**Kick-off: four-axis palletizing robot arm**

Our customer rents palletizing cells to feed mills, bottlers and seasonal packers. Each unit moves site several times a year, is run by crews who are new to it, and gets driven into things. They want an arm that survives this and is quick to put right. We plan 300 a year.

What it must do:
- Carry 120 kg, gripper included, at 2,400 mm from the turning axis.
- At 1,800 mm out, bring the tool flange anywhere from 300 to 1,500 mm above the footing.
- Turn ±180° at 130°/s; shoulder 110°/s, elbow 130°/s, tool 300°/s.
- Keep open crates level at all times, also with the power off.
- Repeat within ±0.5 mm.

What it must fit:
- Tool flange to ISO 9409-1-125-6-M10, with 6 bar air and a 24 V lead for the gripper.
- Our 400 V drive cabinet, by plug-in cables.
- A steel floor plate that the site provides. The base stays within 850 × 700 mm.
- At most 1,150 kg, for the customer's forklifts.
- IP54: dust, flour and splashes.

What rental adds:
- If a drive trips while the arm is being raised, lowered or reached out at full speed, the arm must be caught mechanically at the end of its travel without a broken casting.
- A site beside a wall must be able to narrow the turning range mechanically.
- After a motor change on site, the tool must come back within 1 mm without new teaching.
- Six months in store without power must not lose the position.

Factory cost should be 20,000 dollars or less without the cabinet. We have our own machine shop, sheet-metal shop, paint line and assembly hall. Foundries, forges, moulders, gear cutters, heat treaters and drive suppliers work for us under contract.

# The design

**Holding 120 kg at 2.4 m**

I start with the reach. The shoulder stands 250 mm ahead of the turning axis and 630 mm up. The lower arm is 965 mm, the forearm 1,045 mm, and the tool axis lies 220 mm ahead of the wrist pivot. The arms open to 148° at most, so shoulder and wrist pivot are √(965² + 1,045² + 2 × 965 × 1,045 × cos 32°) = 1,932 mm apart, and the reach is 1,932 + 250 + 220 = 2,402 mm.

The crate stays level, so the 220 mm offset loads the levelling gear and not the shoulder drive. The payload asks 120 × 9.81 × 1.932 = 2.3 kN m of the shoulder; with the arm's own weight I estimate 5.2 kN m. A 35 N m motor on a 159:1 reducer gives 35 × 159 × 0.8 = 4,450 N m, and that class of reducer is rated 4,900. Neither holds the arm unaided.

A counterweight that gives back 1.7 kN m from 0.4 m behind the shoulder weighs 1,700 / (9.81 × 0.4) = 430 kg. That breaks the 1,150 kg limit. A nitrogen cylinder weighs 12 kg. Its 45 mm rod at 110 bar pushes 1,590 mm² × 11 MPa = 17.5 kN with the arm upright, and about 20 kN at full reach, where its lever is 86 mm: 1.7 kN m. The drive keeps about 3.5 kN m, inside its rating.

The cylinder pushes beside the shoulder's bearings and tilts them: 26 kN in a quick hot stroke × 154 mm = 4.0 kN m. The waist's peak torque adds an estimated 6.7. That is 10.7 of the 11.0 kN m allowed, which rules out a smaller reducer but does not yet prove this one.

For the elbow I compare a motor on the turret with a push rod against a drive at the joint. The elbow moves through 128°, so a push-rod parallelogram comes within 26° of a dead point at best. A 410 mm crank then has a lever of 180 mm, and the 7.8 kN m peak puts 43 kN in the rod. I put the drive at the joint. The payload asks 120 × 9.81 × 1.045 = 1.2 kN m there, and the drive gives 28 × 139 × 0.8 = 3.1. At the tool, 8.3 × 57 × 0.8 = 378 N m brings a 5 kg m² crate to 300°/s in under 0.1 s, the motor's rotor not counted.

The waist needs a hollow middle for the cables, so its motor stands beside the axis and drives a 23:90 gear pair into a hollow 35.6:1 reducer, 139:1 in all. The reducer limits it to 3,136 N m. Waist and shoulder use the same type of 5.5 kW motor, which serves the cost. All four motors have brakes.

**Keeping the crate level**

A fifth motor at the wrist would cost a drive and its cables, and would not correct the crate when the arm is moved with the power off. Two parallelograms do it by geometry. They meet in a triangular plate on the elbow axis, with short sides of 410 mm. The payload's 120 × 9.81 × 0.22 = 259 N m puts 1.6 kN in the rear link at its shortest lever, 160 mm.

The upper parallelogram folds when the forearm stands 37° above level, so the controller stops it at 21°. Shoulder and elbow ranges are therefore coupled.

Plain bushes with 0.1 mm of play at four pivots would let a metre-high load sway by 1 mm or more. I use preloaded tapered rollers, ten of one size at the link and wrist pivots and a larger pair in the plate's hub, with lip seals.

**Iron below, aluminium above**

At 300 a year, die-casting tools do not pay, and weldments cost hours of fitting and stress relief on every piece. Sand casting gives hollow sections from patterns that we can afford. Base, turret and lower arm are iron. Forearm, wrist, plate and links are A356-T6, because their weight hangs far out; in iron they would weigh 2.6 times as much. The lower arm is a closed box about 235 mm deep with 20 mm walls. The forearm's walls are about 13 mm along its beam. The shapes have draft, and the two arms have 70 mm core holes closed by rubber caps. Seats are milled after casting, and after T6 on the aluminium.

Pins are tempered 42CrMo4, turned and ground; covers are turned C45. The waist gears are hobbed in tempered steel and then nitrided, so no quench bends them. Clamp brackets, forks and the lid are laser-cut sheet.

Eight M20 bolts hold the base. Their friction, 8 × 110 kN × 0.15 × 0.37 m = 49 kN m, is six times the waist's peak torque.

**Running into the stops**

The payload's inertia about the elbow is 120 × 1.045² = 131 kg m². With wrist, forearm and the geared-up rotor I estimate 320, so full speed holds ½ × 320 × 2.27² = 0.82 kJ. Thin rubber pads cannot take that, so I use polyurethane blocks. Two on the lower arm catch the forearm as it closes (1.2 kJ) and opens (0.9 kJ). A third (0.8 kJ) hangs from a horn on the plate and catches the forearm before the linkage folds; there the weight helps, and I estimate 0.55 kJ. Two more catch the shoulder, with 1.9 kJ asked of 2.0 in front and 0.9 of 0.95 behind; at the corners of the range they are asked for more than they bear.

A fixed stop at the waist would take away part of the ±180°. Instead the turret has a cast striker and a steel dog that moves in 10° steps, and the base has two threaded seats for a site's blocks.

**Cables, zero and memory**

Ten leads run unbroken from the base through a 70 mm liner in the waist, so there is no slip ring to wear. They lie on one circle and twist together. The arm's harness arches over the elbow, 1,180 mm long where the hanging forearm needs 1,090. The gripper's air and 24 V end on the wrist.

Each axis is zeroed with a 6 mm gauge pin, which slides into a reamed hole through a slotted fork or, at the waist, through a second reamed hole, with up to 0.02 mm of play. At the shoulder that is 0.02 × 1,932 / 178 = 0.2 mm at the tool; elbow and waist add about as much each. A lithium cell in the base feeds the encoders: about 2.4 Ah at 0.2 mA lasts 12,000 h.

**Putting it together**

The waist reducer goes into the turret, and both go onto the base and are bolted from below. Lower arm, empty cylinder, forearm and wrist follow. The linkage is closed one pivot at a time. The cylinder is charged last, through its own valve, and is let down before anyone draws a pin. Each reducer has a filling plug and an outlet on its far side, so a grease change flushes it through.

**Against the memo**

- Payload and reach: reach met, 2,402 mm; the 120 kg is still to be confirmed. In a quick hot stroke with the waist at its peak, the shoulder's bearings have only 3% of their tilting moment in hand, and the waist's share of it is an estimate that must be checked against the weighed arm. If it proves low, the reducer must be larger or the waist's peak torque less.
- Height at 1,800 mm: met, from the footing to 1,710 mm.
- Speeds: met. At 3,500 rpm the motors allow 151, 133, 151 and 368°/s. Rated torque holds without pause only to about half speed; top speed uses the short-time rating.
- Turn of ±180°: met. No fixed stop is in the way, and half a turn takes only 8 mm of the leads' slack.
- Level load: met by geometry within the coupled ranges.
- Repeatability, return within 1 mm, and IP54: to be tested.
- Tool flange, air, 24 V lead and 400 V plugs: met, with six M10 on a 125 mm circle, a 10 mm hose, a 2 A lead and two keyed connectors in the base.
- Base: met, 751 × 600 mm over the lid's screws.
- Mass: about 1,000 kg estimated; to be weighed.
- Catching the arm: missed by calculation, and to be tested. With full payload at the corners of the range, I estimate that the shoulder's buffers are asked for 2.1 and 1.0 kJ, just past their ratings; they are changed after such a crash. A crash with the arm far back puts about 53 kN in the rear link and takes pivot bearings past their static rating, so they are changed and the aluminium is inspected. Two axes running away together would exceed the buffers: raising the arm can swing the forearm at 110 + 130 = 240°/s, and the payload alone then brings ½ × 131 × 4.19² = 1.15 kJ to the 0.8 kJ block on the plate's horn. With the lower arm more than 40° forward, the closing block comes only after the forearm's lower limit of 110° below level, and the linkage folds at 143°; a further stop is needed there, which the model lacks. Before release, buffers, pivot bearings and the castings that seat them must be resized for both axes at full speed with full payload, so that all stay within what they can bear.
- Narrowed turning range: missed as delivered. Striker, dog and seats are there, but the site must supply the blocks. Until then only the controller limits the waist. Every arm must ship with a loose bolt-on block that carries a buffer, and block, striker, dog and seats must be sized for the waist's energy at full speed, with full payload at full reach; one block limits both directions. The model has neither this change nor the resizing for both axes yet: it still has the present buffers, pivot bearings, castings, striker, dog and seats, and lacks the loose block.
- Six months in store: met by calculation, 12,000 h against 4,400, from a fresh cell.
- Quick to put right: not shown. Each motor comes off with four screws and two plugs, but repairs by a new crew have to be timed.
- Cost: not costed. Castings, drives, machining and assembly must be priced against the 20,000 dollars before release. Sand castings, the shared motor type, the common pivot bearing and bought reducers serve it.

design.py (build123d, millimetres) builds the pieces and their assembly, and ends with product, the parts list, where each made piece names the folder of its shop programs. Its other words: bodies: what moves as one, the first standing still; joins: how the copies of a body hold; joints: a tree, each at 0 in the pose drawn; loops: pins that close a linkage; couples: gears, screws, belts and cables; cables: drawn only; order: each copy with the way it comes from, and how far; show: about six seconds of the product at work; stands: false if it is held, hung or bolted down; mounted: what a wall, door or bench holds; in_place: wound, tied or threaded where it sits; yearly: how many are made in a year; spec: the ratings, loads, sizes and flows of such a product; turn: leaves its place by turning; drives: what moves each axis; tools: tool points with their payload; unit: two parts of one bought reducer or screw. Part 1 of 5:

FILE: design.py
"""Four-axis palletizing robot, 120 kg at 2,400 mm, with two levelling parallelograms and a nitrogen balancer.

The base and the turret are built upright. Arms, links and wrist are built lying flat: X along the link, Y across it
in the plane of the arm, and Z the level, measured from that plane toward the side that carries the links.
"""
import math
from collections import namedtuple
from functools import cache

from build123d import *


Hub = namedtuple("Hub", "x y r")  # a circle that an outline wraps; a plain (x, y, r) is a rounded corner
Holes = namedtuple("Holes", "places d depth tapped sink through fine", defaults=(False, 0, False, 0))
Screws = namedtuple("Screws", "d length body places finish")
Bore = namedtuple("Bore", "place d depth reamed", defaults=(False,))
Station = namedtuple("Station", "body place clamped", defaults=(False,))  # the harness passes along the place's z
Bearing = namedtuple("Bearing", "bore outer width")
Reducer = namedtuple("Reducer", "output face case flange front back length bore circle screws screw taps")
Motor = namedtuple("Motor", "square spigot circle screw shaft shoulder reach key body brake length")
Shell = namedtuple("Shell", "x z flange pitch bore")
Buffer = namedtuple("Buffer", "length width height pitch")  # its width lies across the arm, and its two screws along its longer side


def polar(radius, angle):
    return Vector(radius * math.cos(math.radians(angle)), radius * math.sin(math.radians(angle)))


def corner_at(radius, angle):
    return polar(radius, angle).X, polar(radius, angle).Y, 6


def bundle(radius, start, *names):
    return {name: polar(radius, start + 360 * k / len(names)) for k, name in enumerate(names)}


def laid_round(radius, *names):
    """Leads side by side on one circle, each with its share of the round."""
    shares = [360 * LEADS[name] / sum(LEADS[other] for other in names) for name in names]
    return {name: polar(radius, sum(shares[:k]) + shares[k] / 2) for k, name in enumerate(names)}


# ---- Axes
SHOULDER_OFFSET, SHOULDER_HEIGHT = 250, 630
LOWER_LENGTH, FORE_LENGTH, CRANK = 965, 1045, 410
WRIST_OFFSET, FLANGE_DROP = 220, 190
LOWER_ANGLE, FORE_ANGLE = 63, 11  # the lower arm above level and the forearm below it, as they stand
REAR_PIN, FRONT_PIN = polar(CRANK, 27), polar(CRANK, 143)  # short sides of the two parallelograms
LEAN_BACK, LEAN_FORWARD = 40, 85  # shoulder travel from upright
ELBOW_SHUT, ELBOW_OPEN = 20, 148  # angle between the arms
FORE_RAISED = 21  # the controller's limit on the forearm above level
SHOULDER = Vector(-SHOULDER_OFFSET, SHOULDER_HEIGHT)
ELBOW = SHOULDER + polar(LOWER_LENGTH, LOWER_ANGLE)
WRIST = ELBOW - polar(FORE_LENGTH, FORE_ANGLE)
POST = SHOULDER + REAR_PIN
CRANK_PIN, ROD_PIN = Vector(43, 96), Vector(324, 486)  # the balancer's pins, on the lower arm and on the turret
EYE_PIN = SHOULDER + CRANK_PIN.rotate(Axis.Z, LOWER_ANGLE)
BALANCER = ROD_PIN - EYE_PIN

# ---- Foundry and fits
DRAFT, LEAD_IN = 2, 1
PRESS, PLAY = 0.08, 0.06  # on the diameter of a shaft or spigot
ALLOY_PRESS, SLIDE = 0.05, 0.02  # a steel pin in an aluminium eye (75 MPa at the bore); an outer ring that slides in its seat
DOWEL, DOWEL_LENGTH = 8, 20  # ISO 2338
DOWEL_SLIP = 8.1  # the reamed holes of a piece that is set over two dowels
CUP_GRIP = 0.03  # P7 on the seat of a pressed outer ring
PILOT = 5  # depth of the recesses that centre a reducer's output
CORD, GROOVE_WIDTH, GROOVE_DEPTH = 3, 4, 2.3  # ISO 3601: 23% squeeze, 77% fill
THIN_CORD, THIN_WIDTH, THIN_DEPTH = 2, 2.65, 1.5  # 25% squeeze, 79% fill
WAIST_RING, ARM_RING, FLANGE_RING, MOTOR_RING = 150, 125, 60, 125  # bores of the face O-rings
SHIM = 0.46  # the middle one of a graded set, chosen to give a bearing pair its preload
PLUG_SIZES = {16: (1.5, 10), 10: (1, 8)}  # DIN 906: pitch, length
PITCH = {3: 0.5, 4: 0.7, 5: 0.8, 6: 1, 8: 1.25, 10: 1.5, 12: 1.75, 16: 2, 20: 2.5}
CLEAR = {3: 3.4, 4: 4.5, 5: 5.5, 6: 6.6, 8: 9, 10: 11, 12: 13.5, 16: 17.5, 20: 22}
HEAD = {3: 5.5, 4: 7, 5: 8.5, 6: 10, 8: 13, 10: 16, 12: 18, 16: 24, 20: 30}
SOCKET = {3: 2.5, 4: 3, 5: 4, 6: 5, 8: 6, 10: 8, 12: 10, 16: 14, 20: 17}
SINK = {5: 10, 6: 11, 8: 15, 10: 18, 12: 20, 16: 26, 20: 40}

# ---- Drives and bearings
GROUPS = (0, 120, 240)
# Tapped holes in a reducer's output: thread, radius, angles.
ELBOW_TAPS = ((10, 112, [g + 13 * (k - 2.5) for g in GROUPS for k in range(6)]), (16, 86, [g + a for g in GROUPS for a in (-10, 10)]))
SHOULDER_TAPS = ((12, 110, [g + a for g in range(0, 360, 90) for a in (-24, -8, 8, 24)]), (16, 82, range(0, 360, 90)))
WAIST_RV = Reducer(340, 30, 370, 440, 48, 85, 110, 140, 406, 24, 12, ((16, 135, range(10, 360, 20)),))
SHOULDER_RV = Reducer(248, 30, 284, 325, 62, 87, 137, 58, 304, 16, 12, SHOULDER_TAPS)
ELBOW_RV = Reducer(248, 30, 260, 300, 30, 55, 105, 58, 280, 16, 10, ELBOW_TAPS)
WRIST_RV = Reducer(132, 20, 156, 186, 35, 52, 72, 38, 171, 16, 6, ((10, 51, [g + a for g in (30, 150, 270) for a in (-12, 12)]),))
BIG_MOTOR = Motor(180, 114.3, 200, 12, 35, 25, 79, 10, 290, 360, 412)
ELBOW_MOTOR = Motor(180, 114.3, 200, 12, 35, 25, 79, 10, 205, 275, 327)
WRIST_MOTOR = Motor(130, 110, 145, 8, 22, 12, 55, 6, 130, 175, 205)
SPIGOT_DEPTH, GEAR_WEB, SLEEVE_FOOT = 8, 14, 60
LINK_BEARING, LINK_SEAL = Bearing(50, 72, 15), Bearing(58, 72, 6)  # ISO 355, 32910
HUB_BEARING, HUB_SEAL = Bearing(60, 95, 23), Bearing(72, 95, 8)  # ISO 355, 32012
GEAR_BEARING, TUBE_SEAL = Bearing(110, 140, 16), Bearing(90, 110, 12)  # ISO 15, 61822
WAVE_SPRING, WAVE_STRIP, WAVES = Bearing(128, 139, 2), 0.8, 6  # its width is the room that it has
LOCKNUT = Bearing(60, 80, 11)  # DIN 981 KM12
EYE_BEARING, EYE_BALL = Bearing(40, 80, 28), 72  # sealed spherical roller bearing of size 22208, and its outer raceway
EYE_CLIP, CLIP_GROOVE = Bearing(72, 83.5, 2.5), 2.65  # DIN 472, 80x2.5
ROD_BEARING, ROD_RACE, ROD_BALL = Bearing(50, 75, 35), 28, 66  # ISO 12240-1, GE 50; the width of its outer ring, and its ball
MOTOR_SEAL_WALL, MOTOR_SEAL_WIDTH = 7.5, 7  # ISO 6194
GREASE_R, GREASE_WAY, SHOULDER_OUTLET, ELBOW_OUTLET = 51, 10, 124, 60  # where the old grease leaves the output faces: radius, bore, angles
MODULE, PINION_TEETH, WHEEL_TEETH, BACKLASH = 3, 23, 90, 0.12
WHEEL_Z, WHEEL_WIDTH, WHEEL_BORE, WHEEL_CIRCLE = 332, 25, 118, 142
PINION_LENGTH, PINION_WIDTH, PINION_HUB = 100, 28, 56
WASHER_D, WASHER_RIM, WASHER_SPIGOT = 48, 4, 14
MOTOR_BEARING = 75  # direction of the waist motor from the waist axis
WAIST_MOTOR_AT = polar(MODULE * (PINION_TEETH + WHEEL_TEETH) / 2, MOTOR_BEARING)

# ---- Base
FOOT_LENGTH, FOOT_LOW, FOOT_TOP, PAD_TOP, PAD_FROM = 740, 10, 37, 46, 192
FOOT_WIDTH = 600
# The eight hold-down bolts stand 104 apart and go into the site's steel floor plate. Each clamps with 110 kN, of which the arm's peak moment lifts 8,
# and their friction bears six times the waist's peak torque. Between them each foot has a jacking thread and a reamed hole for a locating pin.
BOLT_PITCHES, JACK_PITCH, LOCATOR_PITCH, LOCATOR = [(656, 400), (490, 524)], (570, 450), (570, 530), 16
BOLT_LENGTH, BOLT_SINK = 70, 2
ON_PLATE = Pos(0, 0, BOLT_LENGTH + BOLT_SINK - PAD_TOP)  # heights count from the sole; it lies on the floor plate, this far above the bolts' tips
SKIRT_R, SKIRT_TOP, NECK_R, NECK_FROM, NECK_TOP = 296, 85, 243, 205, 309
DECK_LOW, WAIST_Z, BASE_WALL = 170, 205, 46
BOX_X, BOX_TOP = -370, 178
BOX_WIDTH, BOX_WALL, BOX_MIDDLE, BOX_DRAFT = 220, 22, 99, 1.5
LID_SIZE, LID_SHEET, GASKET, GASKET_GAP = (152, 212), 3.04, 2, 1.6
LID_SPOTS = [(u, v) for u in (-67, -32, 32, 67) for v in (-98, -33, 33, 98) if abs(u) > 32 or abs(v) > 33]
WING_TURN, WING_OUT, WING_TOP, WING_WALL = 30, 288, 166, 16  # the box's far wall runs slantwise to the skirt, which gives the plugs room
WING_ROOM = [(-348, 40, 8), (-250, 40, 8), (-190, 201, 8), (-348, 110, 6)]
POWER_SHELL, SIGNAL_SHELL = Shell(-211, 116, 69.9, 55.6, 62), Shell(-127, 116, 50.8, 39.7, 43)  # MIL-DTL-5015 shells 40 and 28
SHELLS = (POWER_SHELL, SIGNAL_SHELL)
SOCKET_GASKET, SOCKET_GAP, SOCKET_BACK = 3, 2, 23  # the foam takes up the cast wall's unevenness
AIR_INLET, UNION_THREAD, UNION_LENGTH = (-226, 62), 20, 34
BULKHEAD_X, GROMMET_Y, GROMMET_HEIGHTS, GROMMET_HOLE, GROMMET_LENGTH = -262, -16, (128, 72), 46, 14
BASE_CLAMP_X = -178  # the two clamps that keep the waist's twist from the grommets and sockets
DRAIN_ANGLE, DRAIN_Z, DRAIN_IN, DRAIN_STEP, DRAIN_OUT = 80, 187, 58, 150, 260  # the waist's grease outlet, between two of the reducer's screws
BLOCK_ANGLES, BLOCK_R, BLOCK_Z, BLOCK_PITCH, BLOCK_BACK = (60, 120), 270, 250, 40, -20  # seats for a site's stop blocks
BOARD_SIZE, BOARD_HOLES, BOARD_PLUG, STANDOFF, STANDOFF_D = (70, 100), (60, 90), (0, 40), 10, 4.2
HOLDER_PEGS = [(-22.25, -16), (24.25, -28)]  # of the AA cell's holder
TUBE_BORE, TUBE_SEAT, TUBE_TOP, TUBE_GROOVE = 78, 86, 408, 178
LINER_BORE, LINER_LIP, LINER_HEAD = 70, 3, 8  # the liner's mouths stand beyond the tube's rims, with these radii
NECK_PAD, NECK_PAD_TOP = 252, 217

# ---- Turret
RIM_R, RIM_LOW, RIM_TOP, APRON_LOW, DECK_TOP = 272, 312, 330, 378, 400
TURRET_FACE = WAIST_Z + WAIST_RV.back
POINTER_ANGLE = 208
GEAR_ROOF, BEARING_Z, MOTOR_Z = 362, 365, 455
SEAL_Z = BEARING_Z + GEAR_BEARING.width + WAVE_SPRING.width
WALL_OUT, WALL, REAR_X, WALL_TOP, POST_Z = 272, 26, 288, 603, 642
UPRIGHT_FAR, UPRIGHT_NEAR, UPRIGHT_R = -112, -57, 166
UPRIGHT = [(-262, 345, 10), (-68, 345, 10), (-68, 520, 200), Hub(SHOULDER.X, SHOULDER.Y, UPRIGHT_R), (-335, 428, 60), (-320, 376, 30)]
PROW = [(RIM_TOP - 4, [(-244, 100, 40), (-236, -90, 120), (-130, -205, 30), (-130, 170, 30)]),
        (372, [(-328, 138, 30), (-276, -100, 120), (-120, -222, 30), (-120, 205, 30)]),
        (DECK_TOP - 6, [(-334, 140, 30), (-274, -100, 120), (-120, -218, 30), (-120, 203, 30)])]
GUSSETS = [(-292, 18, 142, 505), (-222, 11, 164, 495), (-150, 11, 190, 530), (-92, 11, 205, 530)]  # x, half thickness, reach, top
WALL_OUTLINE = [(-108, APRON_LOW, 8), (340, APRON_LOW, 8), (340, WALL_TOP, 8), (180, WALL_TOP, 230), (0, 502, 500)]
WALL_HOLES, WALL_WINDOW = [(180, 540), (219, 540)], 76
BRACKET_SPOTS = [(u, v) for u in (-42, 42) for v in (-84, 84)]
SHELF_HAUNCH = [(REAR_X - 30, 560, 30), (REAR_X - 26, 530, 2), (REAR_X - 20, 530, 2)]  # where the post's shelf runs into the rear wall
PIER_LEVEL = 96  # the far face of the shelf, and of a pier that takes the rear link's thrust down to the deck
PIER = [(120, DECK_TOP - 10, 3), (REAR_X - 20, DECK_TOP - 10, 3), (REAR_X - 20, 600, 3), (140, 630, 2), (176, 590, 40), (166, 430, 60)]
# A site narrows the waist's sector with a block on the base: the cast striker meets it in the negative turn, at 48 or 108 degrees,
# and the dog in the positive turn. The dog is moved along a row of threads under the rim, 10 degrees at a time
DOG_R, DOG_STEP, DOG_ROW, DOG_PARKED = 255, 10, (-110, 110), 95
DOG_IN, DOG_OUT, DOG_HALF, DOG_SHEET = 245, 290, 19, 15.88

# ---- Shoulder stops. A lug on the lower arm carries two buffers, which meet the turret's horn and back stop in their own plane.
# From full speed the front one takes 1.9 kJ in 7 degrees and the rear one 0.9 kJ in 3.3, each with up to 160 kN
HORN_ANGLE, BACK_STOP_ANGLE, STOP_R = 206, 33, 201  # their faces, and the buffers' middle, from the shoulder axis
FRONT_FREE, REAR_FREE = 1, 0.25  # degrees from the ends of the range to the first touch
STOP_IN, STOP_NEAR, STOP_ROOT, STOP_STEP = 168, 20, 147, -19  # they reach over the reducer: inner radius and level, and those of their collar
STOP_PAD, FRONT_BUFFER, REAR_BUFFER, BUFFER_BACK, BUFFER_TAIL = (58, 80), 60, 35, 5, 22
SHOULDER_MARK = -7  # the back stop's rear face looks this way, and carries the zero fork
HORN = [corner_at(130, HORN_ANGLE), corner_at(244, HORN_ANGLE), (-125, -144, 120), (-66, -196, 60), (-40, -246, 6), (2, -246, 6), (-30, -176, 40), (-26, -126, 6)]
HORN_BLEND = 12  # round the foot of the horn's rib, which also braces the upright
BACK_STOP = [(128, -30, 6), (183, -30, 6), corner_at(239, BACK_STOP_ANGLE - SHOULDER_MARK), corner_at(130, BACK_STOP_ANGLE - SHOULDER_MARK)]
VISE_PAD = (169, 75, 17, UPRIGHT_FAR - 3)  # behind the back stop, level with the raw motor seat: the casting is gripped here

# ---- Lower arm
ARM_PARTING, ARM_FAR, ARM_WALL = 110, 94, 20
BOWL_R, HEAD_R = 178, 148
BOWL_FACE, BOWL_PILOT, BOWL_FLOOR, DISC_FACE = 25, 50, 82, 115
BALANCER_LEVEL, CHEEK_IN, CHEEK_OUT = 177, 238, 265
HEAD_FACE, HEAD_FLOOR, HEAD_OUT, STUB_BOSS, HEAD_BOSS = 80, 119, 125, 135, 138
# along the arm, rear flank, front flank, rear crease, front crease, level of the outer face
ARM_ROWS = [(-50, -150, 174, -110, 126, CHEEK_OUT), (40, -150, 186, -110, 144, CHEEK_OUT), (120, -143, 193, -100, 150, CHEEK_OUT),
            (160, -121, 172, -84, 128, CHEEK_OUT), (200, -103, 155, -72, 108, CHEEK_OUT), (270, -94, 149, -58, 97, 264),
            (400, -84, 150, -52, 103, 255), (550, -85, 151, -52, 111, 232), (680, -85, 152, -58, 115, 195),
            (735, -92, 152, -62, 116, 170), (816, -96, 152, -66, 120, 129)]
CHEEK = [(-40, 240, 30), (-40, 75, 70), (8, -8, 120), (100, -36, 80), (146, -85, 30), (118, -200, 30), (900, -200, 30), (900, 240, 30)]
CHEEK_WINDOW = [(112, 66, 9), (62, 14, 12), (128, -44, 9), (148, 10, 30)]
CHEEK_DISH = [(124, 138, 14), (98, 50, 40), (44, 14, 14), (128, -62, 14), (178, -44, 14), (166, 60, 120)]
SLOT = [(-90, -210, 15), (197, -210, 15), (170, -20, 100), (166, 110, 30), (124, 152, 30), (-90, 120, 15)]
EYE_POCKET, CRANK_BOSS = [(-70, 50, 10), Hub(CRANK_PIN.X, CRANK_PIN.Y, 59), (-70, 142, 10)], 118  # room for the balancer's eye, and the level of its thrust face
ARM_HEAD = [(690, -55, 10), (768, -100, 120), (818, -156, 70), Hub(LOWER_LENGTH, 0, HEAD_R), (790, 147, 10)]
ARM_CORE_HOLES, CORE_HOLE = [(330, 30), (600, 30)], 70
LUG_HOLLOW = [Hub(222, 0, 21), Hub(219, 38, 21)]

# ---- Forearm, from the wrist pivot
FORE_HALF, FORE_NOSE, FORE_WALL = 65, 50, 13
FORE_HUB, FORE_FACE, FORE_FLOOR = 153, HEAD_FACE - ELBOW_RV.back, -31
FORE_LEDGE, LEDGE_WALL, LEDGE_BLEND = FORE_FACE - 1.5, 23.5, 16  # where the side steps down beside the reducer's flange: level, wall and fillet
FORE_DRAINS = [(884, -84), (884, 104)]  # for the fixture, and as drains; they keep clear of that fillet
FOREARM = [Hub(0, -12, 64), (220, -46, 2200), (540, -46, 1300), Hub(FORE_LENGTH, 0, FORE_HUB), (560, 124, 4000)]
FORE_ROOM = [(250, -33, 20), (540, -33, 1300), (872, -104, 20), (872, 128, 20), (560, 110, 2000), (390, 78, 100), (250, 36, 20)]
FORE_POCKET = [(840, -93, 10), (932, -114, 9), Hub(FORE_LENGTH, 0, -156), (942, 129, 9), (840, 122, 10)]
FORE_RELIEF = [(-100, -110, 15), (20, -110, 15), (68, -24, 60), (200, 56, 400), (440, 122, 15), (440, 170, 15), (-100, 170, 15)]
FORE_WINDOW = [Hub(350, 27, 14), Hub(432, 35, 23)]
FORE_LUG = [(748, 6, 7), (863, 6, 7), (838, 36, 14), (846, 90, 12)]
FORE_HOLES = [(154, -7), (183, 6)]
FORE_CORE_HOLE = (770, 20)
BUFFER_AT, BUFFER_SIZE, BUFFER_PITCH = (812, 8, 77), (76, 18, 11), 44

# ---- Elbow stops. Two lugs on the lower arm's far side carry buffers in the forearm's own plane: its underside meets one as the elbow shuts, and a tail on its hub
# the other as it opens. A horn on the plate's far side carries a third over the forearm's back, which keeps the upper parallelogram from its dead point
SHUT_BUFFER, OPEN_BUFFER, LEVEL_BUFFER = Buffer(140, 120, 55, 80), Buffer(36, 120, 65, 70), Buffer(70, 80, 80, 44)
SHUT_FREE, OPEN_FREE, LEVEL_FREE = 0.25, 1, 0.5  # degrees from the controller's limits to the first touch
SHUT_TOUCH, OPEN_TOUCH, LEVEL_TOUCH = (575, -61, 82.5), (1206, 72, 122), (745, 136.5, 271.5)  # on the forearm: the middle of each buffer's face, and the way it pushes
BLOCK_STEEL, LEVEL_MIDDLE = 8, 18  # their steel backs; the level of the third, which lies toward the plate
LUG_DRAFT, LUG_STOCK, LUG_RIM, LUG_BLEND, SEAT_CORNER = 1.2, 2, 2, 8, 3.048
SHUT_WALL, SHUT_REACH, OPEN_REACH = 14, (26, 98), (52, 100)  # the lugs' ribs reach this far behind the seats, at tip and root
# Outlines from the middle of a seat or of the tail's face, with x the way the buffer pushes
OPEN_PLINTH = [(30, -11, 6), (44, 46, 6), (-20, 62, 30), (-84, 30, 10), (-84, 8, 6), (-38, 5, 20), (2, -11, 20)]
TAIL = [(0, -28, 4), (20, -28, 8), (48, 26, 20), (76, 36, 3), (76, 44, 3), (-24, 44, 3), (-24, 34, 3), (0, 23, 4)]
LEVEL_HORN = [(-40, -21, 8), (-16, -21, 6), (-16, -36, 6), (108, -36, 10), (160, 18, 10), (160, 36, 6), (-16, 36, 6), (-16, 21, 6), (-40, 21, 8)]
LEVEL_THROAT = [(-2, -395, 3), (190, -395, 3), (190, -20, 3), (96, -86, 60), (4, -116, 5)]  # seen from the side, with levels from the plate's middle
LEVEL_BRACE = [(84, -34, 4), (107, -34, 10), (162, 22, 30), (192, 116, 300), (262, 244, 10), (176, 256, 10), (176, 190, 30), (90, 112, 60)]

# ---- Wrist housing, from the wrist pivot
BARREL_R, WRIST_LOW, WRIST_NECK, WRIST_FACE = 120, -68, 98, -105
WRIST_WALL, WRIST_SEAT, FORK_IN, FORK_OUT, HORN_FAR, HORN_NEAR = 14, -48, 55, 101, -88, 100
WRIST_SIDE = [(-338, WRIST_LOW, 14), (-20, WRIST_LOW, 60), Hub(0, 0, 57), Hub(FRONT_PIN.X, FRONT_PIN.Y, 44), (-316, 178, 30), (-346, 120, 60)]
WRIST_WINDOW = [(-196, -8, 14), (-78, -8, 14), (-78, 26, 18), (-168, 94, 18), (-196, 80, 14)]
WRIST_PADS = (-189, -109)
WRIST_CAVITY, FORK_FACE = 25, 126
FLANGE_D, FLANGE_LIP, FLANGE_HEIGHT = 146, 160, 38
TOOL_CIRCLE, TOOL_RECESS, TOOL_DOWEL = 125, 80, 10  # ISO 9409-1-125-6-M10

# ---- Links, plate and post
EYE_R, EYE_WIDTH, EYE_GAP, SEAT_DEPTH = 48, 50, 5, 22
LINK_LEVEL = HORN_NEAR + EYE_GAP + EYE_WIDTH / 2  # middle planes
PLATE_LEVEL = LINK_LEVEL + EYE_GAP + EYE_WIDTH
UPPER_DEPTH, UPPER_BOSSES = 66, [FORE_LENGTH / 2 + 298 * (k - 1.5) for k in range(4)]
REAR_DEPTH, REAR_CHORD, REAR_BOW = 102, 912, 82
REAR_LINK = [Hub(0, 0, REAR_DEPTH / 2), (REAR_CHORD / 2, -222, 1330), Hub(LOWER_LENGTH, 0, 31), (915, 55, 20), (REAR_CHORD / 2, -112, 1200)]
BAR_HALF, WEB_HALF = 19, 8
REAR_HALF, REAR_WEB = 22, 13  # the rear link is the stouter, for it holds the level stop
PLATE = [Hub(0, 0, 70), (82, 2, 20), (215, 98, 600), Hub(REAR_PIN.X, REAR_PIN.Y - 3, 44), Hub(72, 771, -610),
         Hub(FRONT_PIN.X, FRONT_PIN.Y, 42), (-190, 132, 600)]
PLATE_POCKET = [(-80, 40, 7), Hub(0, 0, -83), (88, 18, 7), (212, 108, 600), (310, 143, 9), (296, 192, 9), Hub(72, 671, -520),
                (-222, 222, 9), (-244, 182, 9), (-182, 142, 400)]
HUB_R, HUB_FAR, HUB_NEAR, HUB_LAND = 76, -45, 33, (-12, -4)  # levels from the plate's middle
CAP_D, CAP_CIRCLE, COVER_THICK, COVER_PLAY = 90, 38, 10, 0.2
POST_COVER, FORK_COVER, HUB_COVER = (94, 82, 0), (114, 96, 30), (136, 112, 30)  # outside diameter, screw circle, first screw
POST_FOOT, FOOT_THICK, FOOT_LAND = POST_Z - POST.Y, 13, 27
POST_SPOTS = [(x, v) for x in (-14, 5, 95, 114) for v in (-37, 37)]
NIPPLE_ANGLES, NIPPLE_THREAD, NIPPLE_DEPTH = (63, 0, 191, 169), 6, 5  # on the eyes of post, plate rear, plate front and upper link

# ---- Balancer, from the pin in the lower arm
EYE_REACH, EYE_FLANGE, EYE_PLATE, EYE_FLARE = 200, 112, 14, 41
EYE_HUB, EYE_LENGTH, EYE_LIP = 100, 44, Bearing(49, 72, 4)  # the lip runs close round the spacer, and keeps the cylinder from rolling over
BARREL_D, BARREL_END, GAITER_END = 92, 445, 562
ROD_D, ROD_EYE, PISTON_D, PISTON_LENGTH = 45, Bearing(ROD_BEARING.outer, 86, 30), 70, 25
PISTON_AT, STROKE = 194, (-70, 20)  # the stroke includes the buffers' travel
VALVE_AT, GAUGE_AT, GAS_THREAD = 108, 146, 10  # the ports on the barrel's far side, M10x1
EYE_RING = [Pos(polar(49, angle)) for angle in range(45, 360, 90)]
CRANK_SHANK, ROD_SHANK, SPACER_D, END_PLAY = 50, 56, 48, 0.2  # the pins' shoulders and the spacer bear on the inner rings only
CHEEK_GAP, BRACKET_HALF = 27, 55

# ---- Harness
SLEEVE, WRIST_SLEEVE, TUBE_SLEEVE = 46, 38, 52
CLAMP_SIZE, CLAMP_PITCH, CLAMP_SINK, STRAP_SHEET = (50, 72, 56), 58, 12, 6.35
SHORT_STRAP, LONG_STRAP = 56, 98  # from the fixing screws to the clamp
GUARD = [(2, 391, 3), (76, 393, 20), (100, 407, 20), (162, 407, 5), (162, 475, 5), (96, 475, 20), (74, 463, 20), (2, 463, 3)]
GUARD_SHEET, GUARD_CLAMP, GUARD_POSTS = 2.28, (28, 427), [(151, 418), (151, 464)]
TIES_AT, TIE_PITCH, TIE_SPAN, TIE_WIDTH, TIE_THICK, TIE_LEAN = (84, 435), 9, 26, 4.8, 1.2, 22
OUTLET_LEG, OUTLET_WIDTH, OUTLET_PITCH, OUTLET_THREAD, OUTLET_BACK = 50.8, 70, 34, 16, 14  # the gripper's air and lead end on an angle
# Diameters of the cables and the air hose, and how they lie side by side
LEADS = {"waist power": 14, "shoulder power": 14, "elbow power": 14, "flange power": 10,
         "waist signal": 8, "shoulder signal": 8, "elbow signal": 8, "flange signal": 8, "air": 10, "gripper": 7}
POWER_BUNDLE = bundle(11.5, 45, "elbow power", "flange power", "waist power", "shoulder power")
SIGNAL_BUNDLE = bundle(12, 0, "waist signal", "air", "gripper", "flange signal", "elbow signal", "shoulder signal")
TUBE_BUNDLE = laid_round(18, "shoulder signal", "waist signal", "waist power", "shoulder power", "elbow power", "flange power", "air", "gripper", "flange signal", "elbow signal")
DECK_BUNDLE = bundle(11, 120, "waist power", "shoulder power", "shoulder signal", "waist signal")
ARM_BUNDLE = bundle(12.5, -45, "gripper", "flange signal", "elbow signal", "elbow power", "flange power", "air")
WRIST_BUNDLE = bundle(9, 30, "flange signal", "flange power", "air", "gripper")

# ---- Where the links stand
FLIP = Rot(180, 0, 0)
SIDE = Plane.XZ.location


def side(point, angle=0, level=0):
    return SIDE * Pos(point.X, point.Y, level) * Rot(0, 0, angle)


def facing(origin, normal, x_dir):
    return Plane(origin, x_dir=x_dir, z_dir=normal).location


def radial(angle, radius, z):
    """A place on a round face, looking outward."""
    return Rot(0, 0, angle) * Pos(radius, 0, z) * Rot(0, 90, 0)


def box_wall(x, z):
    """A place on the connector box's far wall, x along it."""
    return Rot(0, 0, WING_TURN) * Pos(x, WING_OUT, FOOT_LOW) * Rot(BOX_DRAFT - 90, 0, 0) * Pos(0, FOOT_LOW - z)


def circle_of(diameter, count, z=0, start=0):
    return [Pos(polar(diameter / 2, start + 360 * k / count)) * Pos(0, 0, z) for k in range(count)]


def grid_of(dx, dy, z=0):
    return [Pos(u * dx / 2, v * dy / 2, z) for u in (-1, 1) for v in (-1, 1)]


def pair_of(pitch, x=0, z=0):
    return [Pos(x, v * pitch / 2, z) for v in (-1, 1)]


def on(frame, places, lift=0):
    return [frame * place * Pos(0, 0, lift) for place in places]


def forearm_at(angle):
    """The forearm's frame from the elbow, at this angle to the lower arm or above level."""
    return Rot(0, 0, -angle) * Pos(-FORE_LENGTH, 0)


def behind(touch, depth=0):
    """A place behind a buffer's face, with x the way it pushes."""
    return Pos(*touch[:2]) * Rot(0, 0, touch[2]) * Pos(-depth, 0)


BALANCER_ANGLE = math.degrees(math.atan2(BALANCER.Y, BALANCER.X))
AT_LOWER, AT_FORE, AT_WRIST = side(SHOULDER, LOWER_ANGLE), side(WRIST, FORE_ANGLE), side(WRIST)
AT_PLATE, AT_POST = side(ELBOW, 0, PLATE_LEVEL), side(POST, 0, PLATE_LEVEL)
AT_REAR, AT_UPPER = side(POST, LOWER_ANGLE, LINK_LEVEL), side(WRIST + FRONT_PIN, FORE_ANGLE, LINK_LEVEL)
AT_EYE = side(EYE_PIN, BALANCER_ANGLE, BALANCER_LEVEL)
AT_BRACKET = side(ROD_PIN, 0, BALANCER_LEVEL)
# The eyes that hold a link pivot's bearings: post, plate rear, plate front, upper link.
PIVOTS = [AT_POST, AT_PLATE * Pos(REAR_PIN), AT_PLATE * Pos(FRONT_PIN), AT_UPPER]

# Seats, each in the frame of the piece that carries it.
WAIST_SEAT = Pos(0, 0, WAIST_Z)
WAIST_MOTOR_SEAT = Pos(WAIST_MOTOR_AT.X, WAIST_MOTOR_AT.Y, MOTOR_Z) * Rot(0, 0, 90)
SHOULDER_SEAT = Pos(0, 0, UPRIGHT_NEAR - PILOT)
SHOULDER_MOTOR_SEAT = side(SHOULDER, 0, UPRIGHT_FAR) * FLIP
ELBOW_OUTPUT = Pos(LOWER_LENGTH, 0, HEAD_FACE) * FLIP
ELBOW_SEAT = Pos(FORE_LENGTH, 0, HEAD_FACE) * FLIP
ELBOW_MOTOR_SEAT = Pos(FORE_LENGTH, 0, -FORE_HALF) * Rot(0, 180, 0)
WRIST_AXIS = facing((-WRIST_OFFSET, 0, 0), (0, 1, 0), (1, 0, 0))
WRIST_PLUGS = [WRIST_AXIS * radial(angle, WRIST_NECK, -86) for angle in (45, 135)]
FLANGE_SEAT = WRIST_AXIS * Pos(0, 0, WRIST_FACE - WRIST_RV.back)
WRIST_MOTOR_SEAT = WRIST_AXIS * Pos(0, 0, WRIST_SEAT)
LID_SEAT = facing((BOX_X, 0, BOX_MIDDLE), (-1, 0, 0), (0, 0, 1))
SOCKET_SEATS, AIR_SEAT = [box_wall(shell.x, shell.z) for shell in SHELLS], box_wall(*AIR_INLET)
SOCKET_SPOTS = [p for at, shell in zip(SOCKET_SEATS, SHELLS) for p in on(at, grid_of(shell.pitch, shell.pitch))]
NECK_PLUG = facing((-8, -NECK_R, 255), (0, -1, 0), (1, 0, 0))
GROMMET_SEATS = [facing((BULKHEAD_X, GROMMET_Y, z), (-1, 0, 0), (0, 0, 1)) for z in GROMMET_HEIGHTS]
BASE_CLAMPS = [Pos(BASE_CLAMP_X, GROMMET_Y, z + CLAMP_SIZE[2] / 2) * FLIP for z in GROMMET_HEIGHTS]
EARTH_SEAT = facing((BOX_X + 20, -74, 56), (-1, 0, 0), (0, 1, 0))
BLOCK_SEATS = [Rot(0, 0, angle) * Pos(BLOCK_R, 0, BLOCK_Z) for angle in BLOCK_ANGLES]
DOG_SEAT = Rot(0, 0, DOG_PARKED) * Pos(0, 0, RIM_LOW) * FLIP
DOG_SPOTS = [Pos(polar(DOG_R, DOG_STEP * (k - 1.5))) for k in range(4)]
DISC_PLUG = Pos(-105, -14, DISC_FACE)
DECK_PLUGS = [Pos(-110, -110, DECK_TOP), Pos(166, 92, DECK_TOP)]
FORE_PLUG = Pos(FORE_LENGTH, -110, -FORE_HALF) * FLIP
SHOULDER_DRAIN = side(SHOULDER) * radial(SHOULDER_OUTLET, UPRIGHT_R, (UPRIGHT_FAR + UPRIGHT_NEAR) / 2)
ELBOW_DRAIN = Pos(LOWER_LENGTH, 0) * radial(ELBOW_OUTLET, HEAD_R, 106)
WAIST_DRAIN, FLANGE_DRAIN = radial(DRAIN_ANGLE, DRAIN_OUT, DRAIN_Z), radial(105, FLANGE_D / 2, -10)
NIPPLES = [radial(angle, EYE_R, 0) for angle in NIPPLE_ANGLES]
STOP_SEATS = [Rot(0, 0, angle - 90) * facing((STOP_R, -way * height, STOP_NEAR - 2 - STOP_PAD[1] / 2), (0, way, 0), (1, 0, 0))
              for angle, height, way in ((HORN_ANGLE - LEAN_FORWARD - FRONT_FREE, FRONT_BUFFER, 1), (BACK_STOP_ANGLE + LEAN_BACK + REAR_FREE, REAR_BUFFER, -1))]
STOP_SPOTS = pair_of(50, (STOP_PAD[0] + BUFFER_TAIL) / 2)
BRACKET_SEAT = facing((REAR_X - ROD_PIN.X, 0, 0), (1, 0, 0), (0, 0, -1))
EYE_SEAT = facing((EYE_REACH, 0, 0), (1, 0, 0), (0, 0, -1))
EYE_NIPPLE = radial(180, EYE_HUB / 2, 0)  # reached through the oval window in the lower arm's foot
GAS_PORTS = [radial(0, BARREL_D / 2, z) for z in (VALVE_AT, GAUGE_AT)]
POST_SOLE = facing((0, POST_FOOT, 0), (0, -1, 0), (1, 0, 0))
POST_DOWELS, BRACKET_DOWELS = [POST_SOLE * Pos(x, 0) * FLIP for x in (5, 100)], [BRACKET_SEAT * Pos(way * 42, way * 45) for way in (-1, 1)]
BUFFER_SEAT = facing(BUFFER_AT, (0, -1, 0), (0, 0, 1))
SHUT_LUG = Pos(LOWER_LENGTH, 0) * forearm_at(ELBOW_SHUT - SHUT_FREE) * behind(SHUT_TOUCH, SHUT_BUFFER.height)
OPEN_LUG = Pos(LOWER_LENGTH, 0) * forearm_at(ELBOW_OPEN + OPEN_FREE) * behind(OPEN_TOUCH, OPEN_BUFFER.height)
LEVEL_LUG = forearm_at(FORE_RAISED + LEVEL_FREE) * behind(LEVEL_TOUCH, LEVEL_BUFFER.height)
SHUT_SEAT, OPEN_SEAT, LEVEL_SEAT = (lug * Plane.YZ.location for lug in (SHUT_LUG, OPEN_LUG, LEVEL_LUG * Pos(0, 0, LEVEL_MIDDLE - PLATE_LEVEL)))
LEVEL_TIP = LEVEL_MIDDLE - PLATE_LEVEL - LEVEL_BUFFER.width / 2 - LUG_RIM
SHUT_SPOTS, OPEN_SPOTS, LEVEL_SPOTS = on(Rot(0, 0, 90), pair_of(SHUT_BUFFER.pitch)), pair_of(OPEN_BUFFER.pitch), pair_of(LEVEL_BUFFER.pitch)
ARM_STRAPS = [Pos(318, 28, CHEEK_OUT) * Rot(0, 0, 180), Pos(618, 32, 222)]
PLATE_STRAP = Pos(-245, 208, EYE_WIDTH / 2) * Rot(0, 0, 70)
FORE_STRAP = Pos(858, 84, -FORE_HALF) * Rot(0, 0, 80) * FLIP
FORE_CLAMP = Pos(486, 52, -FORE_HALF) * Rot(0, 0, 15) * FLIP
COVER_CLAMP = Pos(0, 0, COVER_THICK) * Rot(0, 0, 30)
WALL_CLAMP = SIDE * Pos(*GUARD_CLAMP, WALL_OUT)
WALL_BUSH = SIDE * Pos(90, 444, WALL_OUT - WALL) * FLIP
DECK_CLAMP = Pos(196, 40, DECK_TOP) * Rot(0, 0, 90)
OUTLET_SEAT = Pos(-200, 30, -BARREL_R - 2) * Rot(0, 180, 0)
OUTLET_SPOTS, OUTLETS = pair_of(44, 32), [place * Rot(0, 90, 0) for place in pair_of(OUTLET_PITCH, STRAP_SHEET, 32)]
STRAP_SPOTS, CLAMP_SPOTS, POINTER_SPOTS = pair_of(44), pair_of(CLAMP_PITCH), on(Rot(0, 0, 90), pair_of(11))
POINTER_SEAT = Rot(0, 0, POINTER_ANGLE) * facing((RIM_R - 14, 12, 301), (0, 1, 0), (-1, 0, 0))
WRIST_POINTER = facing((-WRIST_OFFSET - WRIST_NECK - 3, -86, 0), (-1, 0, 0), (0, 0, 1))
# Each axis is zeroed in the pose as drawn. It is inched, with no pin in, until at standstill a 6 h6 gauge pin slides by hand through a 6 H7 slot
# in a dowelled fork into a reamed hole; at the waist, through a reamed hole in the base's neck. So no drive ever loads a fork, and the pin's play
# of 0.02 is 0.2 at the tool. The two pointers and their dots only find that pose by eye. Forks
ZERO_PIN, ZERO_DEPTH, FORK_REACH, ELBOW_MARK = 6, 8, 76, 65
FORK_HEAD, FORK_TIP, FORK_SHEET, FORK_SLOT = (50, 20), 24, 6.35, 14
FORK_SPOTS, FORK_DOWELS, FORK_DOWEL = on(Rot(0, 0, 90), pair_of(14)), on(Rot(0, 0, 90), pair_of(36)), 14  # ISO 2338, of the gauge pin's size
SHOULDER_PIN, ELBOW_PIN, FLANGE_PIN, WAIST_PIN = 82, 83, -5, 299  # levels of the pins
SHOULDER_FORK = side(SHOULDER) * radial(SHOULDER_MARK, BOWL_R + 2, SHOULDER_PIN - FORK_REACH) * Rot(0, 0, -90)
ELBOW_FORK = Pos(FORE_LENGTH, 0) * radial(ELBOW_MARK, FORE_HUB + 2, ELBOW_PIN - FORK_REACH) * Rot(0, 0, -90)
FLANGE_FORK = FLANGE_SEAT * radial(90, WRIST_NECK + 2, FLANGE_PIN + FORK_REACH) * Rot(0, 0, 90)
WAIST_GAUGE, WAIST_ZERO = (radial(90, r, WAIST_PIN) for r in (NECK_R, WAIST_RV.flange / 2))
WAIST_DOT = Pos(polar(12 + LID_SHEET, POINTER_ANGLE + 90)) * radial(POINTER_ANGLE, NECK_R, 278)
SHOULDER_ZERO = radial(SHOULDER_MARK - LOWER_ANGLE, BOWL_R - 1, SHOULDER_PIN)
ELBOW_ZERO = Pos(LOWER_LENGTH, 0) * radial(ELBOW_MARK + FORE_ANGLE - LOWER_ANGLE, HEAD_BOSS, ELBOW_PIN)
FLANGE_ZERO, FLANGE_DOT = (radial(angle, FLANGE_D / 2, FLANGE_PIN) for angle in (90, 180))
BOTH_SIDES = (Pos(), FLIP)


# ---- Shapes that the pieces share
def tangent(a, b):
    """Direction of the line that leaves circle a and meets circle b; a negative radius is a hollow."""
    return math.degrees(math.atan2(b.y - a.y, b.x - a.x) - math.asin((b.r - a.r) / math.hypot(b.x - a.x, b.y - a.y)))


def outline(nodes, grow=0, z=0):
    """A closed wire of lines and arcs, anticlockwise through corners and round hubs, moved outward by grow."""
    if len(nodes) == 1:
        return Wire.make_circle(nodes[0].r + grow, Plane((nodes[0].x, nodes[0].y, z)))
    sharp = [n if isinstance(n, Hub) else Hub(n[0], n[1], 0) for n in nodes]
    ways = [tangent(a, b) for a, b in zip(sharp, sharp[1:] + sharp[:1])]
    arcs = []
    for k, node in enumerate(nodes):
        centre, r, turn = Vector(node[0], node[1], z), node[2], (ways[k] - ways[k - 1]) % 360
        if isinstance(node, Hub):
            turn -= 360 * (r < 0)
        else:
            turn -= 360 * (turn > 180)
            r = math.copysign(r, turn)
            centre += polar(r / math.cos(math.radians(turn / 2)), ways[k - 1] + turn / 2 + 90)
        arcs.append([centre + polar(r + grow, ways[k - 1] - 90 + turn * f) for f in (0, 0.5, 1)])
    return Wire([edge for a, b in zip(arcs, arcs[1:] + arcs[:1]) for edge in (Edge.make_three_point_arc(*a), Edge.make_line(a[2], b[0]))])


def slab(nodes, z0, z1, parting=None, edge=(0, 0), draft=DRAFT, grow=0):
    """An outline from z0 to z1, drafted away from the parting, with its lower and upper edges rounded."""
    parting = (z0 + z1) / 2 if parting is None else parting
    if draft:
        levels = sorted({z0, min(max(parting, z0), z1), z1})
        solid = Solid.make_loft([outline(nodes, grow - abs(z - parting) * math.tan(math.radians(draft)), z) for z in levels], ruled=True)
    else:
        solid = Solid.extrude(Face(outline(nodes, grow, z0)), (0, 0, z1 - z0))
    for z, radius in zip((z0, z1), edge):
        if radius:
            solid = solid.fillet(radius, solid.edges().filter_by_position(Axis.Z, z - 0.01, z + 0.01))
    return solid

def boss(x, y, r, z0, z1, parting=None, edge=(0, 0), draft=DRAFT):
    return slab([Hub(x, y, r)], z0, z1, parting, edge, draft)


def blended(body, others, radius):
    """Joins solids to a body, with a fillet along the seams."""
    whole = body + others
    return whole.solid().fillet(radius, new_edges(body, *others, combined=whole))


def oblong(x0, y0, x1, y1, r):
    return [(x0, y0, r), (x1, y0, r), (x1, y1, r), (x0, y1, r)]


def chamfered(profile):
    """The points of a half section (radius, z); a third number is the chamfer of that corner."""
    points = []
    for k, corner in enumerate(profile):
        here = Vector(corner[:2])
        if len(corner) == 2:
            points.append(here)
        else:
            points += [here + (Vector(other[:2]) - here).normalized() * corner[2] for other in (profile[k - 1], profile[(k + 1) % len(profile)])]
    return [(round(p.X, 4), round(p.Y, 4)) for p in points]


def turned(profile):
    return Solid.revolve(Face(Wire.make_polygon([(r, 0, z) for r, z in chamfered(profile)])), 360, Axis.Z)


def ring(inner, outer, z0, z1):
    return turned([(inner / 2, z0), (outer / 2, z0), (outer / 2, z1), (inner / 2, z1)])


def seat(diameter, depth, above=8):
    """A bored recess under z = 0, with its lead-in."""
    r = diameter / 2
    return turned([(0, -depth), (r, -depth), (r, -LEAD_IN), (r + LEAD_IN, 0), (r + LEAD_IN, above), (0, above)])


def groove(bore):
    """The groove of a face O-ring, under z = 0."""
    return ring(bore - 1, bore - 1 + 2 * GROOVE_WIDTH, -GROOVE_DEPTH, 1)


def ports(places, d, depth):
    return Holes(places, d, depth, tapped=True, through=True, fine=PLUG_SIZES[d][0])


def tapped(places, d, depth, through=False):
    return Holes(places, d, depth, True, 0, through)


def cleared(places, d, depth, sink=0):
    return Holes(places, d, depth, False, sink, True)


def hole_shape(holes):
    """A tapped hole with its drill's run-out, or a clearance hole with its counterbore."""
    d, depth = holes.d, holes.depth
    if holes.tapped and not holes.through:
        core, floor = (d - PITCH[d]) / 2, -depth - 3 * PITCH[d]
        return turned([(0, floor - 0.6 * core), (core, floor), (core, -depth), (d / 2, -depth), (d / 2, 3), (0, 3)])
    r = d / 2 if holes.tapped else CLEAR[d] / 2
    mouth = [(r, -holes.sink), (SINK[d] / 2, -holes.sink), (SINK[d] / 2, 3)] if holes.sink else [(r, 3)]
    return turned([(0, -depth - 1), (r, -depth - 1), *mouth, (0, 3)])


def bored(table):
    """Plain blind holes, each with its drill's point."""
    return [b.place * turned([(0, -b.depth - 0.3 * b.d), (b.d / 2, -b.depth), (b.d / 2, 3), (0, 3)]) for b in table]


def zero_bore(place):
    return Bore(place, ZERO_PIN, ZERO_DEPTH, True)


def fork_flat(place, half):
    """What is milled off a zero fork's pad."""
    return place * slab(oblong(-half, -30, half, FORK_HEAD[1] / 2 + 2, 1), 0, 6, draft=0)


def fork_holes(place):
    return tapped(on(place, FORK_SPOTS), 5, 10)


def fork_bores(place):
    return [zero_bore(spot) for spot in on(place, FORK_DOWELS)]


def grease_outlet(output, drain):
    """From a reducer's output face into the casting, and out along a radius to a plug."""
    mouth, step = (output.inverse() * drain).position, 30
    spoke = Vector(mouth.X, mouth.Y)
    return [Bore(drain, 14.5, step), Bore(drain * Pos(0, 0, -step), 12, spoke.length - step - GREASE_R + 3),
            Bore(output * Pos(spoke.normalized() * GREASE_R), GREASE_WAY, -mouth.Z)]


def dowel_bores(places, spare=0, d=DOWEL):
    return [Bore(place, d, DOWEL_LENGTH / 2 + spare, True) for place in places]


def nipple_ways(places):
    """From a grease nipple to the room between two bearings."""
    return [Bore(place, 3, EYE_R - LINK_BEARING.outer / 2 + 4) for place in places]


def drilled(table):
    return [place * hole_shape(holes) for holes in table for place in holes.places]


def case_spots(rv, z):
    """Screw places in a reducer's flange, looking toward its output."""
    return [place * FLIP for place in circle_of(rv.circle, rv.screws, z, 180 / rv.screws)]


def output_spots(tap, z=0):
    return [Pos(polar(tap[1], angle)) * Pos(0, 0, z) * FLIP for angle in tap[2]]


def motor_spots(motor, z=0):
    return circle_of(motor.circle, 4, z, 45)


def cover_spots(cover, z=0):
    return circle_of(cover[1], 6, z, cover[2])


def cap_spots(z=0):
    return circle_of(CAP_CIRCLE, 6, z, 30)


def bearing_eye(at):
    """Two seats, back to back, for the tapered roller bearings of a link pivot."""
    seats = [Pos(at) * way * Pos(0, 0, EYE_WIDTH / 2) * seat(LINK_BEARING.outer - CUP_GRIP, SEAT_DEPTH) for way in BOTH_SIDES]
    return [*seats, Pos(at) * ring(0, LINK_BEARING.outer - 6, -EYE_WIDTH, EYE_WIDTH)]


def pin_hole(at, z0=-EYE_WIDTH / 2, z1=EYE_WIDTH / 2):
    r = LINK_BEARING.bore / 2
    return Pos(at) * turned([(0, z0), (r + LEAD_IN, z0), (r, z0 + LEAD_IN), (r, z1 - LEAD_IN), (r + LEAD_IN, z1), (0, z1)])


def eye(at, stock=0):
    return boss(at.X, at.Y, EYE_R, -EYE_WIDTH / 2 - stock, EYE_WIDTH / 2 + stock)


# ---- Base
BASE_HOLES = [cleared([p for pitch in BOLT_PITCHES for p in grid_of(*pitch, PAD_TOP)], 20, PAD_TOP, BOLT_SINK),
              cleared(on(WAIST_SEAT, output_spots(WAIST_RV.taps[0], DECK_LOW - WAIST_Z)), 16, WAIST_Z - DECK_LOW, 2),
              tapped([LID_SEAT * Pos(u, v) for u, v in LID_SPOTS], 6, 14),
              tapped([EARTH_SEAT, *on(BASE_CLAMPS[0], CLAMP_SPOTS)], 6, 14),
              tapped(SOCKET_SPOTS, 4, 10),
              Holes([AIR_SEAT], UNION_THREAD, WING_WALL + 3, tapped=True, through=True, fine=1.5),
              ports([WAIST_DRAIN], 16, 14),
              ports([NECK_PLUG], 16, 21),  # opens into the dry well, to look for leaks
              tapped([p for at in BLOCK_SEATS for p in on(at, pair_of(BLOCK_PITCH))], 16, 30),
              tapped(grid_of(*JACK_PITCH, PAD_TOP), 16, PAD_TOP, True),
              cleared(circle_of(384, 6, WAIST_Z + PILOT, 35), 8, WAIST_Z + PILOT - DECK_LOW)]  # drains
BASE_BORES = [Bore(WAIST_GAUGE, ZERO_PIN, 20, True), Bore(WAIST_DOT, 3, 3), *(Bore(place, LOCATOR, PAD_TOP + 2, True) for place in grid_of(*LOCATOR_PITCH, PAD_TOP)),
              Bore(WAIST_DRAIN, 14.5, DRAIN_OUT - DRAIN_STEP), Bore(radial(DRAIN_ANGLE, DRAIN_STEP, DRAIN_Z), 12, DRAIN_STEP - DRAIN_IN + 6),
              Bore(WAIST_SEAT * Pos(polar(DRAIN_IN, DRAIN_ANGLE)), 10, WAIST_Z - DRAIN_Z)]


@cache
def base_skin(stock=0):
    x, y = FOOT_LENGTH / 2, FOOT_WIDTH / 2
    with BuildPart() as skin:
        add(turned([(0, FOOT_LOW), (SKIRT_R, FOOT_LOW), (SKIRT_R - 3, SKIRT_TOP), (NECK_R + 1, NECK_FROM), (NECK_R - 2, NECK_TOP), (0, NECK_TOP)]))
        fillet(skin.edges().filter_by(GeomType.CIRCLE).filter_by_position(Axis.Z, SKIRT_TOP, NECK_FROM), 20)
        add(slab(oblong(4 - x, 4 - y, x - 4, y - 4, 70), FOOT_LOW, FOOT_TOP, FOOT_LOW, (0, 4)))
        pad = slab([(PAD_FROM, 150, 10), (x, 150, 10), (x, y, 62), (PAD_FROM, y, 8)], -stock, PAD_TOP, FOOT_LOW, (0, 4))
        add([turn * p for turn in (Pos(), Rot(0, 0, 180)) for p in (pad, pad.mirror(Plane.YZ))])
        box = slab(oblong(BOX_X - 30, -BOX_WIDTH / 2, -180, BOX_WIDTH / 2, 14), FOOT_LOW, BOX_TOP, FOOT_LOW, (0, 3), BOX_DRAFT, 4)
        wing = Rot(0, 0, WING_TURN) * slab(oblong(-290, 160, -20, WING_OUT, 14), FOOT_LOW, WING_TOP, FOOT_LOW, (0, 3), BOX_DRAFT)
        add([part.split(Plane.YZ.offset(BOX_X - stock)) for part in (box, wing)])
        add(slab(oblong(-NECK_PAD - 1, -22, 10 - NECK_R, 22, 6), BOX_TOP - 5, NECK_PAD_TOP, BOX_TOP - 5, (0, 3)))
        add([at * slab(oblong(-45, -46, 22, 46, 14), FOOT_TOP - 5 - BLOCK_Z, 3, FOOT_TOP - 5 - BLOCK_Z, (0, 2), 1.2) for at in BLOCK_SEATS])
        add(Rot(0, 0, DRAIN_ANGLE) * slab(oblong(NECK_R - 13, -18, DRAIN_OUT + 1.6, 18, 8), DRAIN_Z - 47, DRAIN_Z + 17, DRAIN_Z - 47, (0, 3)))
    return skin.part


@cache
def base_room():
    """The hollow under the deck, with six ribs and the clamps' boss, and the connector box behind its bulkhead."""
    r = SKIRT_R - BASE_WALL
    with BuildPart() as room:
        add(turned([(0, -25), (r - 1.2, -25), (r, FOOT_LOW), (r - 3, SKIRT_TOP - 7), (r - 42, DECK_LOW), (0, DECK_LOW)]))
        fillet(room.edges().filter_by(GeomType.CIRCLE).filter_by_position(Axis.Z, 20, DECK_LOW), 10)
        rib = slab([(165, DECK_LOW + 20, 5), (165, DECK_LOW - 10, 5), (r - 6, FOOT_LOW + 5, 5), (r + 30, FOOT_LOW + 5, 5), (r + 30, DECK_LOW + 20, 5)],
                   -11, 11, edge=(4, 4), draft=0)
        add([Rot(0, 0, angle) * SIDE * rib for angle in (20, 80, 140, 220, 280, 340)], mode=Mode.SUBTRACT)
        add(BASE_CLAMPS[0] * slab(oblong(-60, -CLAMP_SIZE[1] / 2 - 3, CLAMP_SIZE[0] / 2, CLAMP_SIZE[1] / 2 + 3, 8), -20, 0, 0, draft=-DRAFT), mode=Mode.SUBTRACT)
        skirt = turned([(0, 0), (r + 13, 0), (r + 11, SKIRT_TOP - 5), (r - 27, DECK_LOW), (0, DECK_LOW)])
        add(slab(WING_ROOM, PAD_TOP, WING_TOP - WING_WALL, draft=0) - skirt)
        half = BOX_TOP - BOX_WALL - BOX_MIDDLE
        add(LID_SEAT * slab(oblong(-half, BOX_WALL - BOX_WIDTH / 2, half, BOX_WIDTH / 2 - BOX_WALL, 6), BOX_X - BULKHEAD_X, 5, draft=0))
        add(EARTH_SEAT * slab(oblong(-24, -10, 10, 24, 8), BOX_X + 19 - BULKHEAD_X, 0, draft=0), mode=Mode.SUBTRACT)
        add([place * ring(0, GROMMET_HOLE, -50, 1) for place in GROMMET_SEATS])
        add([place * ring(0, shell.bore, -WING_WALL - 4, 1) for place, shell in zip(SOCKET_SEATS, SHELLS)])
    return room.part


def base_well():
    return boss(0, 0, WAIST_RV.flange / 2 + 6, WAIST_Z + PILOT, NECK_TOP + 1, NECK_TOP + 1, (6, 0), 1.5)


def make_base():
    with BuildPart() as base:
        add(base_skin())
        add([base_room(), base_well()], mode=Mode.SUBTRACT)
        add([Pos(0, 0, WAIST_Z + PILOT) * seat(WAIST_RV.output, PILOT), WAIST_SEAT * seat(TUBE_SEAT, 50)], mode=Mode.SUBTRACT)
        add([WAIST_SEAT * groove(WAIST_RING), *drilled(BASE_HOLES)], mode=Mode.SUBTRACT)
        add([*bored(BASE_BORES), *(at * slab(oblong(BLOCK_BACK, -60, 30, 60, 1), 0, 5, draft=0) for at in BLOCK_SEATS)], mode=Mode.SUBTRACT)
    return base.part


# ---- Turret
UPRIGHT_OUTPUT = side(SHOULDER) * SHOULDER_SEAT
UPRIGHT_GRIP = UPRIGHT_NEAR - PILOT - UPRIGHT_FAR
POST_SEATS = [facing((x, POST_FOOT, v), (0, 1, 0), (1, 0, 0)) for x, v in POST_SPOTS]
BRACKET_SEATS = [BRACKET_SEAT * Pos(u, v) for u, v in BRACKET_SPOTS]
GATE_FLAT = facing((0, RIM_R - 4, RIM_LOW + 9), (0, 1, 0), (1, 0, 0))
GUARD_SEATS = [SIDE * Pos(x, z, WALL_OUT) for x, z in GUARD_POSTS]
TURRET_HOLES = [tapped(on(WAIST_SEAT, case_spots(WAIST_RV, WAIST_RV.back)), 12, 21),
                tapped(on(WAIST_MOTOR_SEAT, motor_spots(BIG_MOTOR)), 12, 22),
                tapped(on(SHOULDER_MOTOR_SEAT, motor_spots(BIG_MOTOR)), 12, 22),
                *[cleared(on(UPRIGHT_OUTPUT, output_spots(tap, -UPRIGHT_GRIP)), tap[0], UPRIGHT_GRIP, tap[0] + 1) for tap in SHOULDER_RV.taps],
                tapped(on(AT_POST, POST_SEATS), 8, 14),
                tapped(on(AT_BRACKET, BRACKET_SEATS), 12, 22),
                tapped([SIDE * Pos(x, z, WALL_OUT) for x, z in WALL_HOLES], 12, WALL, True),
                tapped([*on(WALL_CLAMP, CLAMP_SPOTS), *GUARD_SEATS, *on(DECK_CLAMP, CLAMP_SPOTS)], 6, 15),
                tapped(on(POINTER_SEAT, POINTER_SPOTS), 4, 10), fork_holes(SHOULDER_FORK),
                tapped([Pos(polar(DOG_R, angle)) * Pos(0, 0, RIM_LOW) * FLIP for angle in range(DOG_ROW[0], DOG_ROW[1] + 1, DOG_STEP)], 10, 16.5),
                ports([SHOULDER_DRAIN], 16, 14),
                ports(DECK_PLUGS, 16, DECK_TOP - GEAR_ROOF)]
TURRET_DOWELS = [*on(AT_POST, POST_DOWELS), *on(AT_BRACKET, BRACKET_DOWELS)]
TURRET_BORES = [*dowel_bores(TURRET_DOWELS), *fork_bores(SHOULDER_FORK), zero_bore(WAIST_ZERO), *grease_outlet(UPRIGHT_OUTPUT, SHOULDER_DRAIN)]
# Holes for the fixtures, upright and across
TURRET_CLAMPS = [cleared([Pos(236, 26, DECK_TOP), Pos(215, 80, DECK_TOP)], 10, 90),
                 cleared([SIDE * Pos(-121, 490, UPRIGHT_NEAR - 4)], 8, 46), cleared([side(SHOULDER + polar(156, angle), 0, STOP_STEP) for angle in (90, 160)], 8, 88)]


@cache
def turret_walls():
    """The side wall, which sweeps up and round the corner into the rear wall."""
    x, y = REAR_X - 3, -WALL_OUT
    plan = [(-130, y, 5), (x, y, 62), (x, 70, 5), (x - WALL, 70, 5), (x - WALL, y + WALL, 36), (-130, y + WALL, 5)]
    rear = [(-300, APRON_LOW - 10, 8), (66, APRON_LOW - 10, 8), (20, 520, 200), (-90, WALL_TOP + 10, 60), (-300, WALL_TOP + 10, 8)]
    with BuildPart() as walls:
        add(slab(plan, APRON_LOW - 5, WALL_TOP + 5, draft=0))
        add(SIDE * slab(WALL_OUTLINE, -80, WALL_OUT, edge=(0, 7), draft=0), mode=Mode.INTERSECT)
        add(Plane.YZ.location * slab(rear, -150, 350, draft=0), mode=Mode.INTERSECT)
    return walls.part


@cache
def turret_stops():
    """The horn, with its rib down to the prow, and the back stop; a collar round the reducer ties them together."""
    room = [(0, UPRIGHT_NEAR - 5), (STOP_ROOT, UPRIGHT_NEAR - 5), (STOP_ROOT, STOP_STEP), (STOP_IN, STOP_STEP, 3), (STOP_IN, STOP_NEAR + 1), (0, STOP_NEAR + 1)]
    with BuildPart() as stops:
        add([Rot(0, 0, turn) * slab(nodes, UPRIGHT_FAR + 7, STOP_NEAR, edge=(4, lip), draft=0) for turn, nodes, lip in ((0, HORN, 4), (SHOULDER_MARK, BACK_STOP, 2))])
        add(boss(0, 0, UPRIGHT_R - 1.5, UPRIGHT_NEAR - 14, STOP_STEP, edge=(0, 3), draft=0))
        add(boss(*VISE_PAD, UPRIGHT_FAR + 12, UPRIGHT_FAR + 12))
        add(turned(room), mode=Mode.SUBTRACT)
    return stops.part
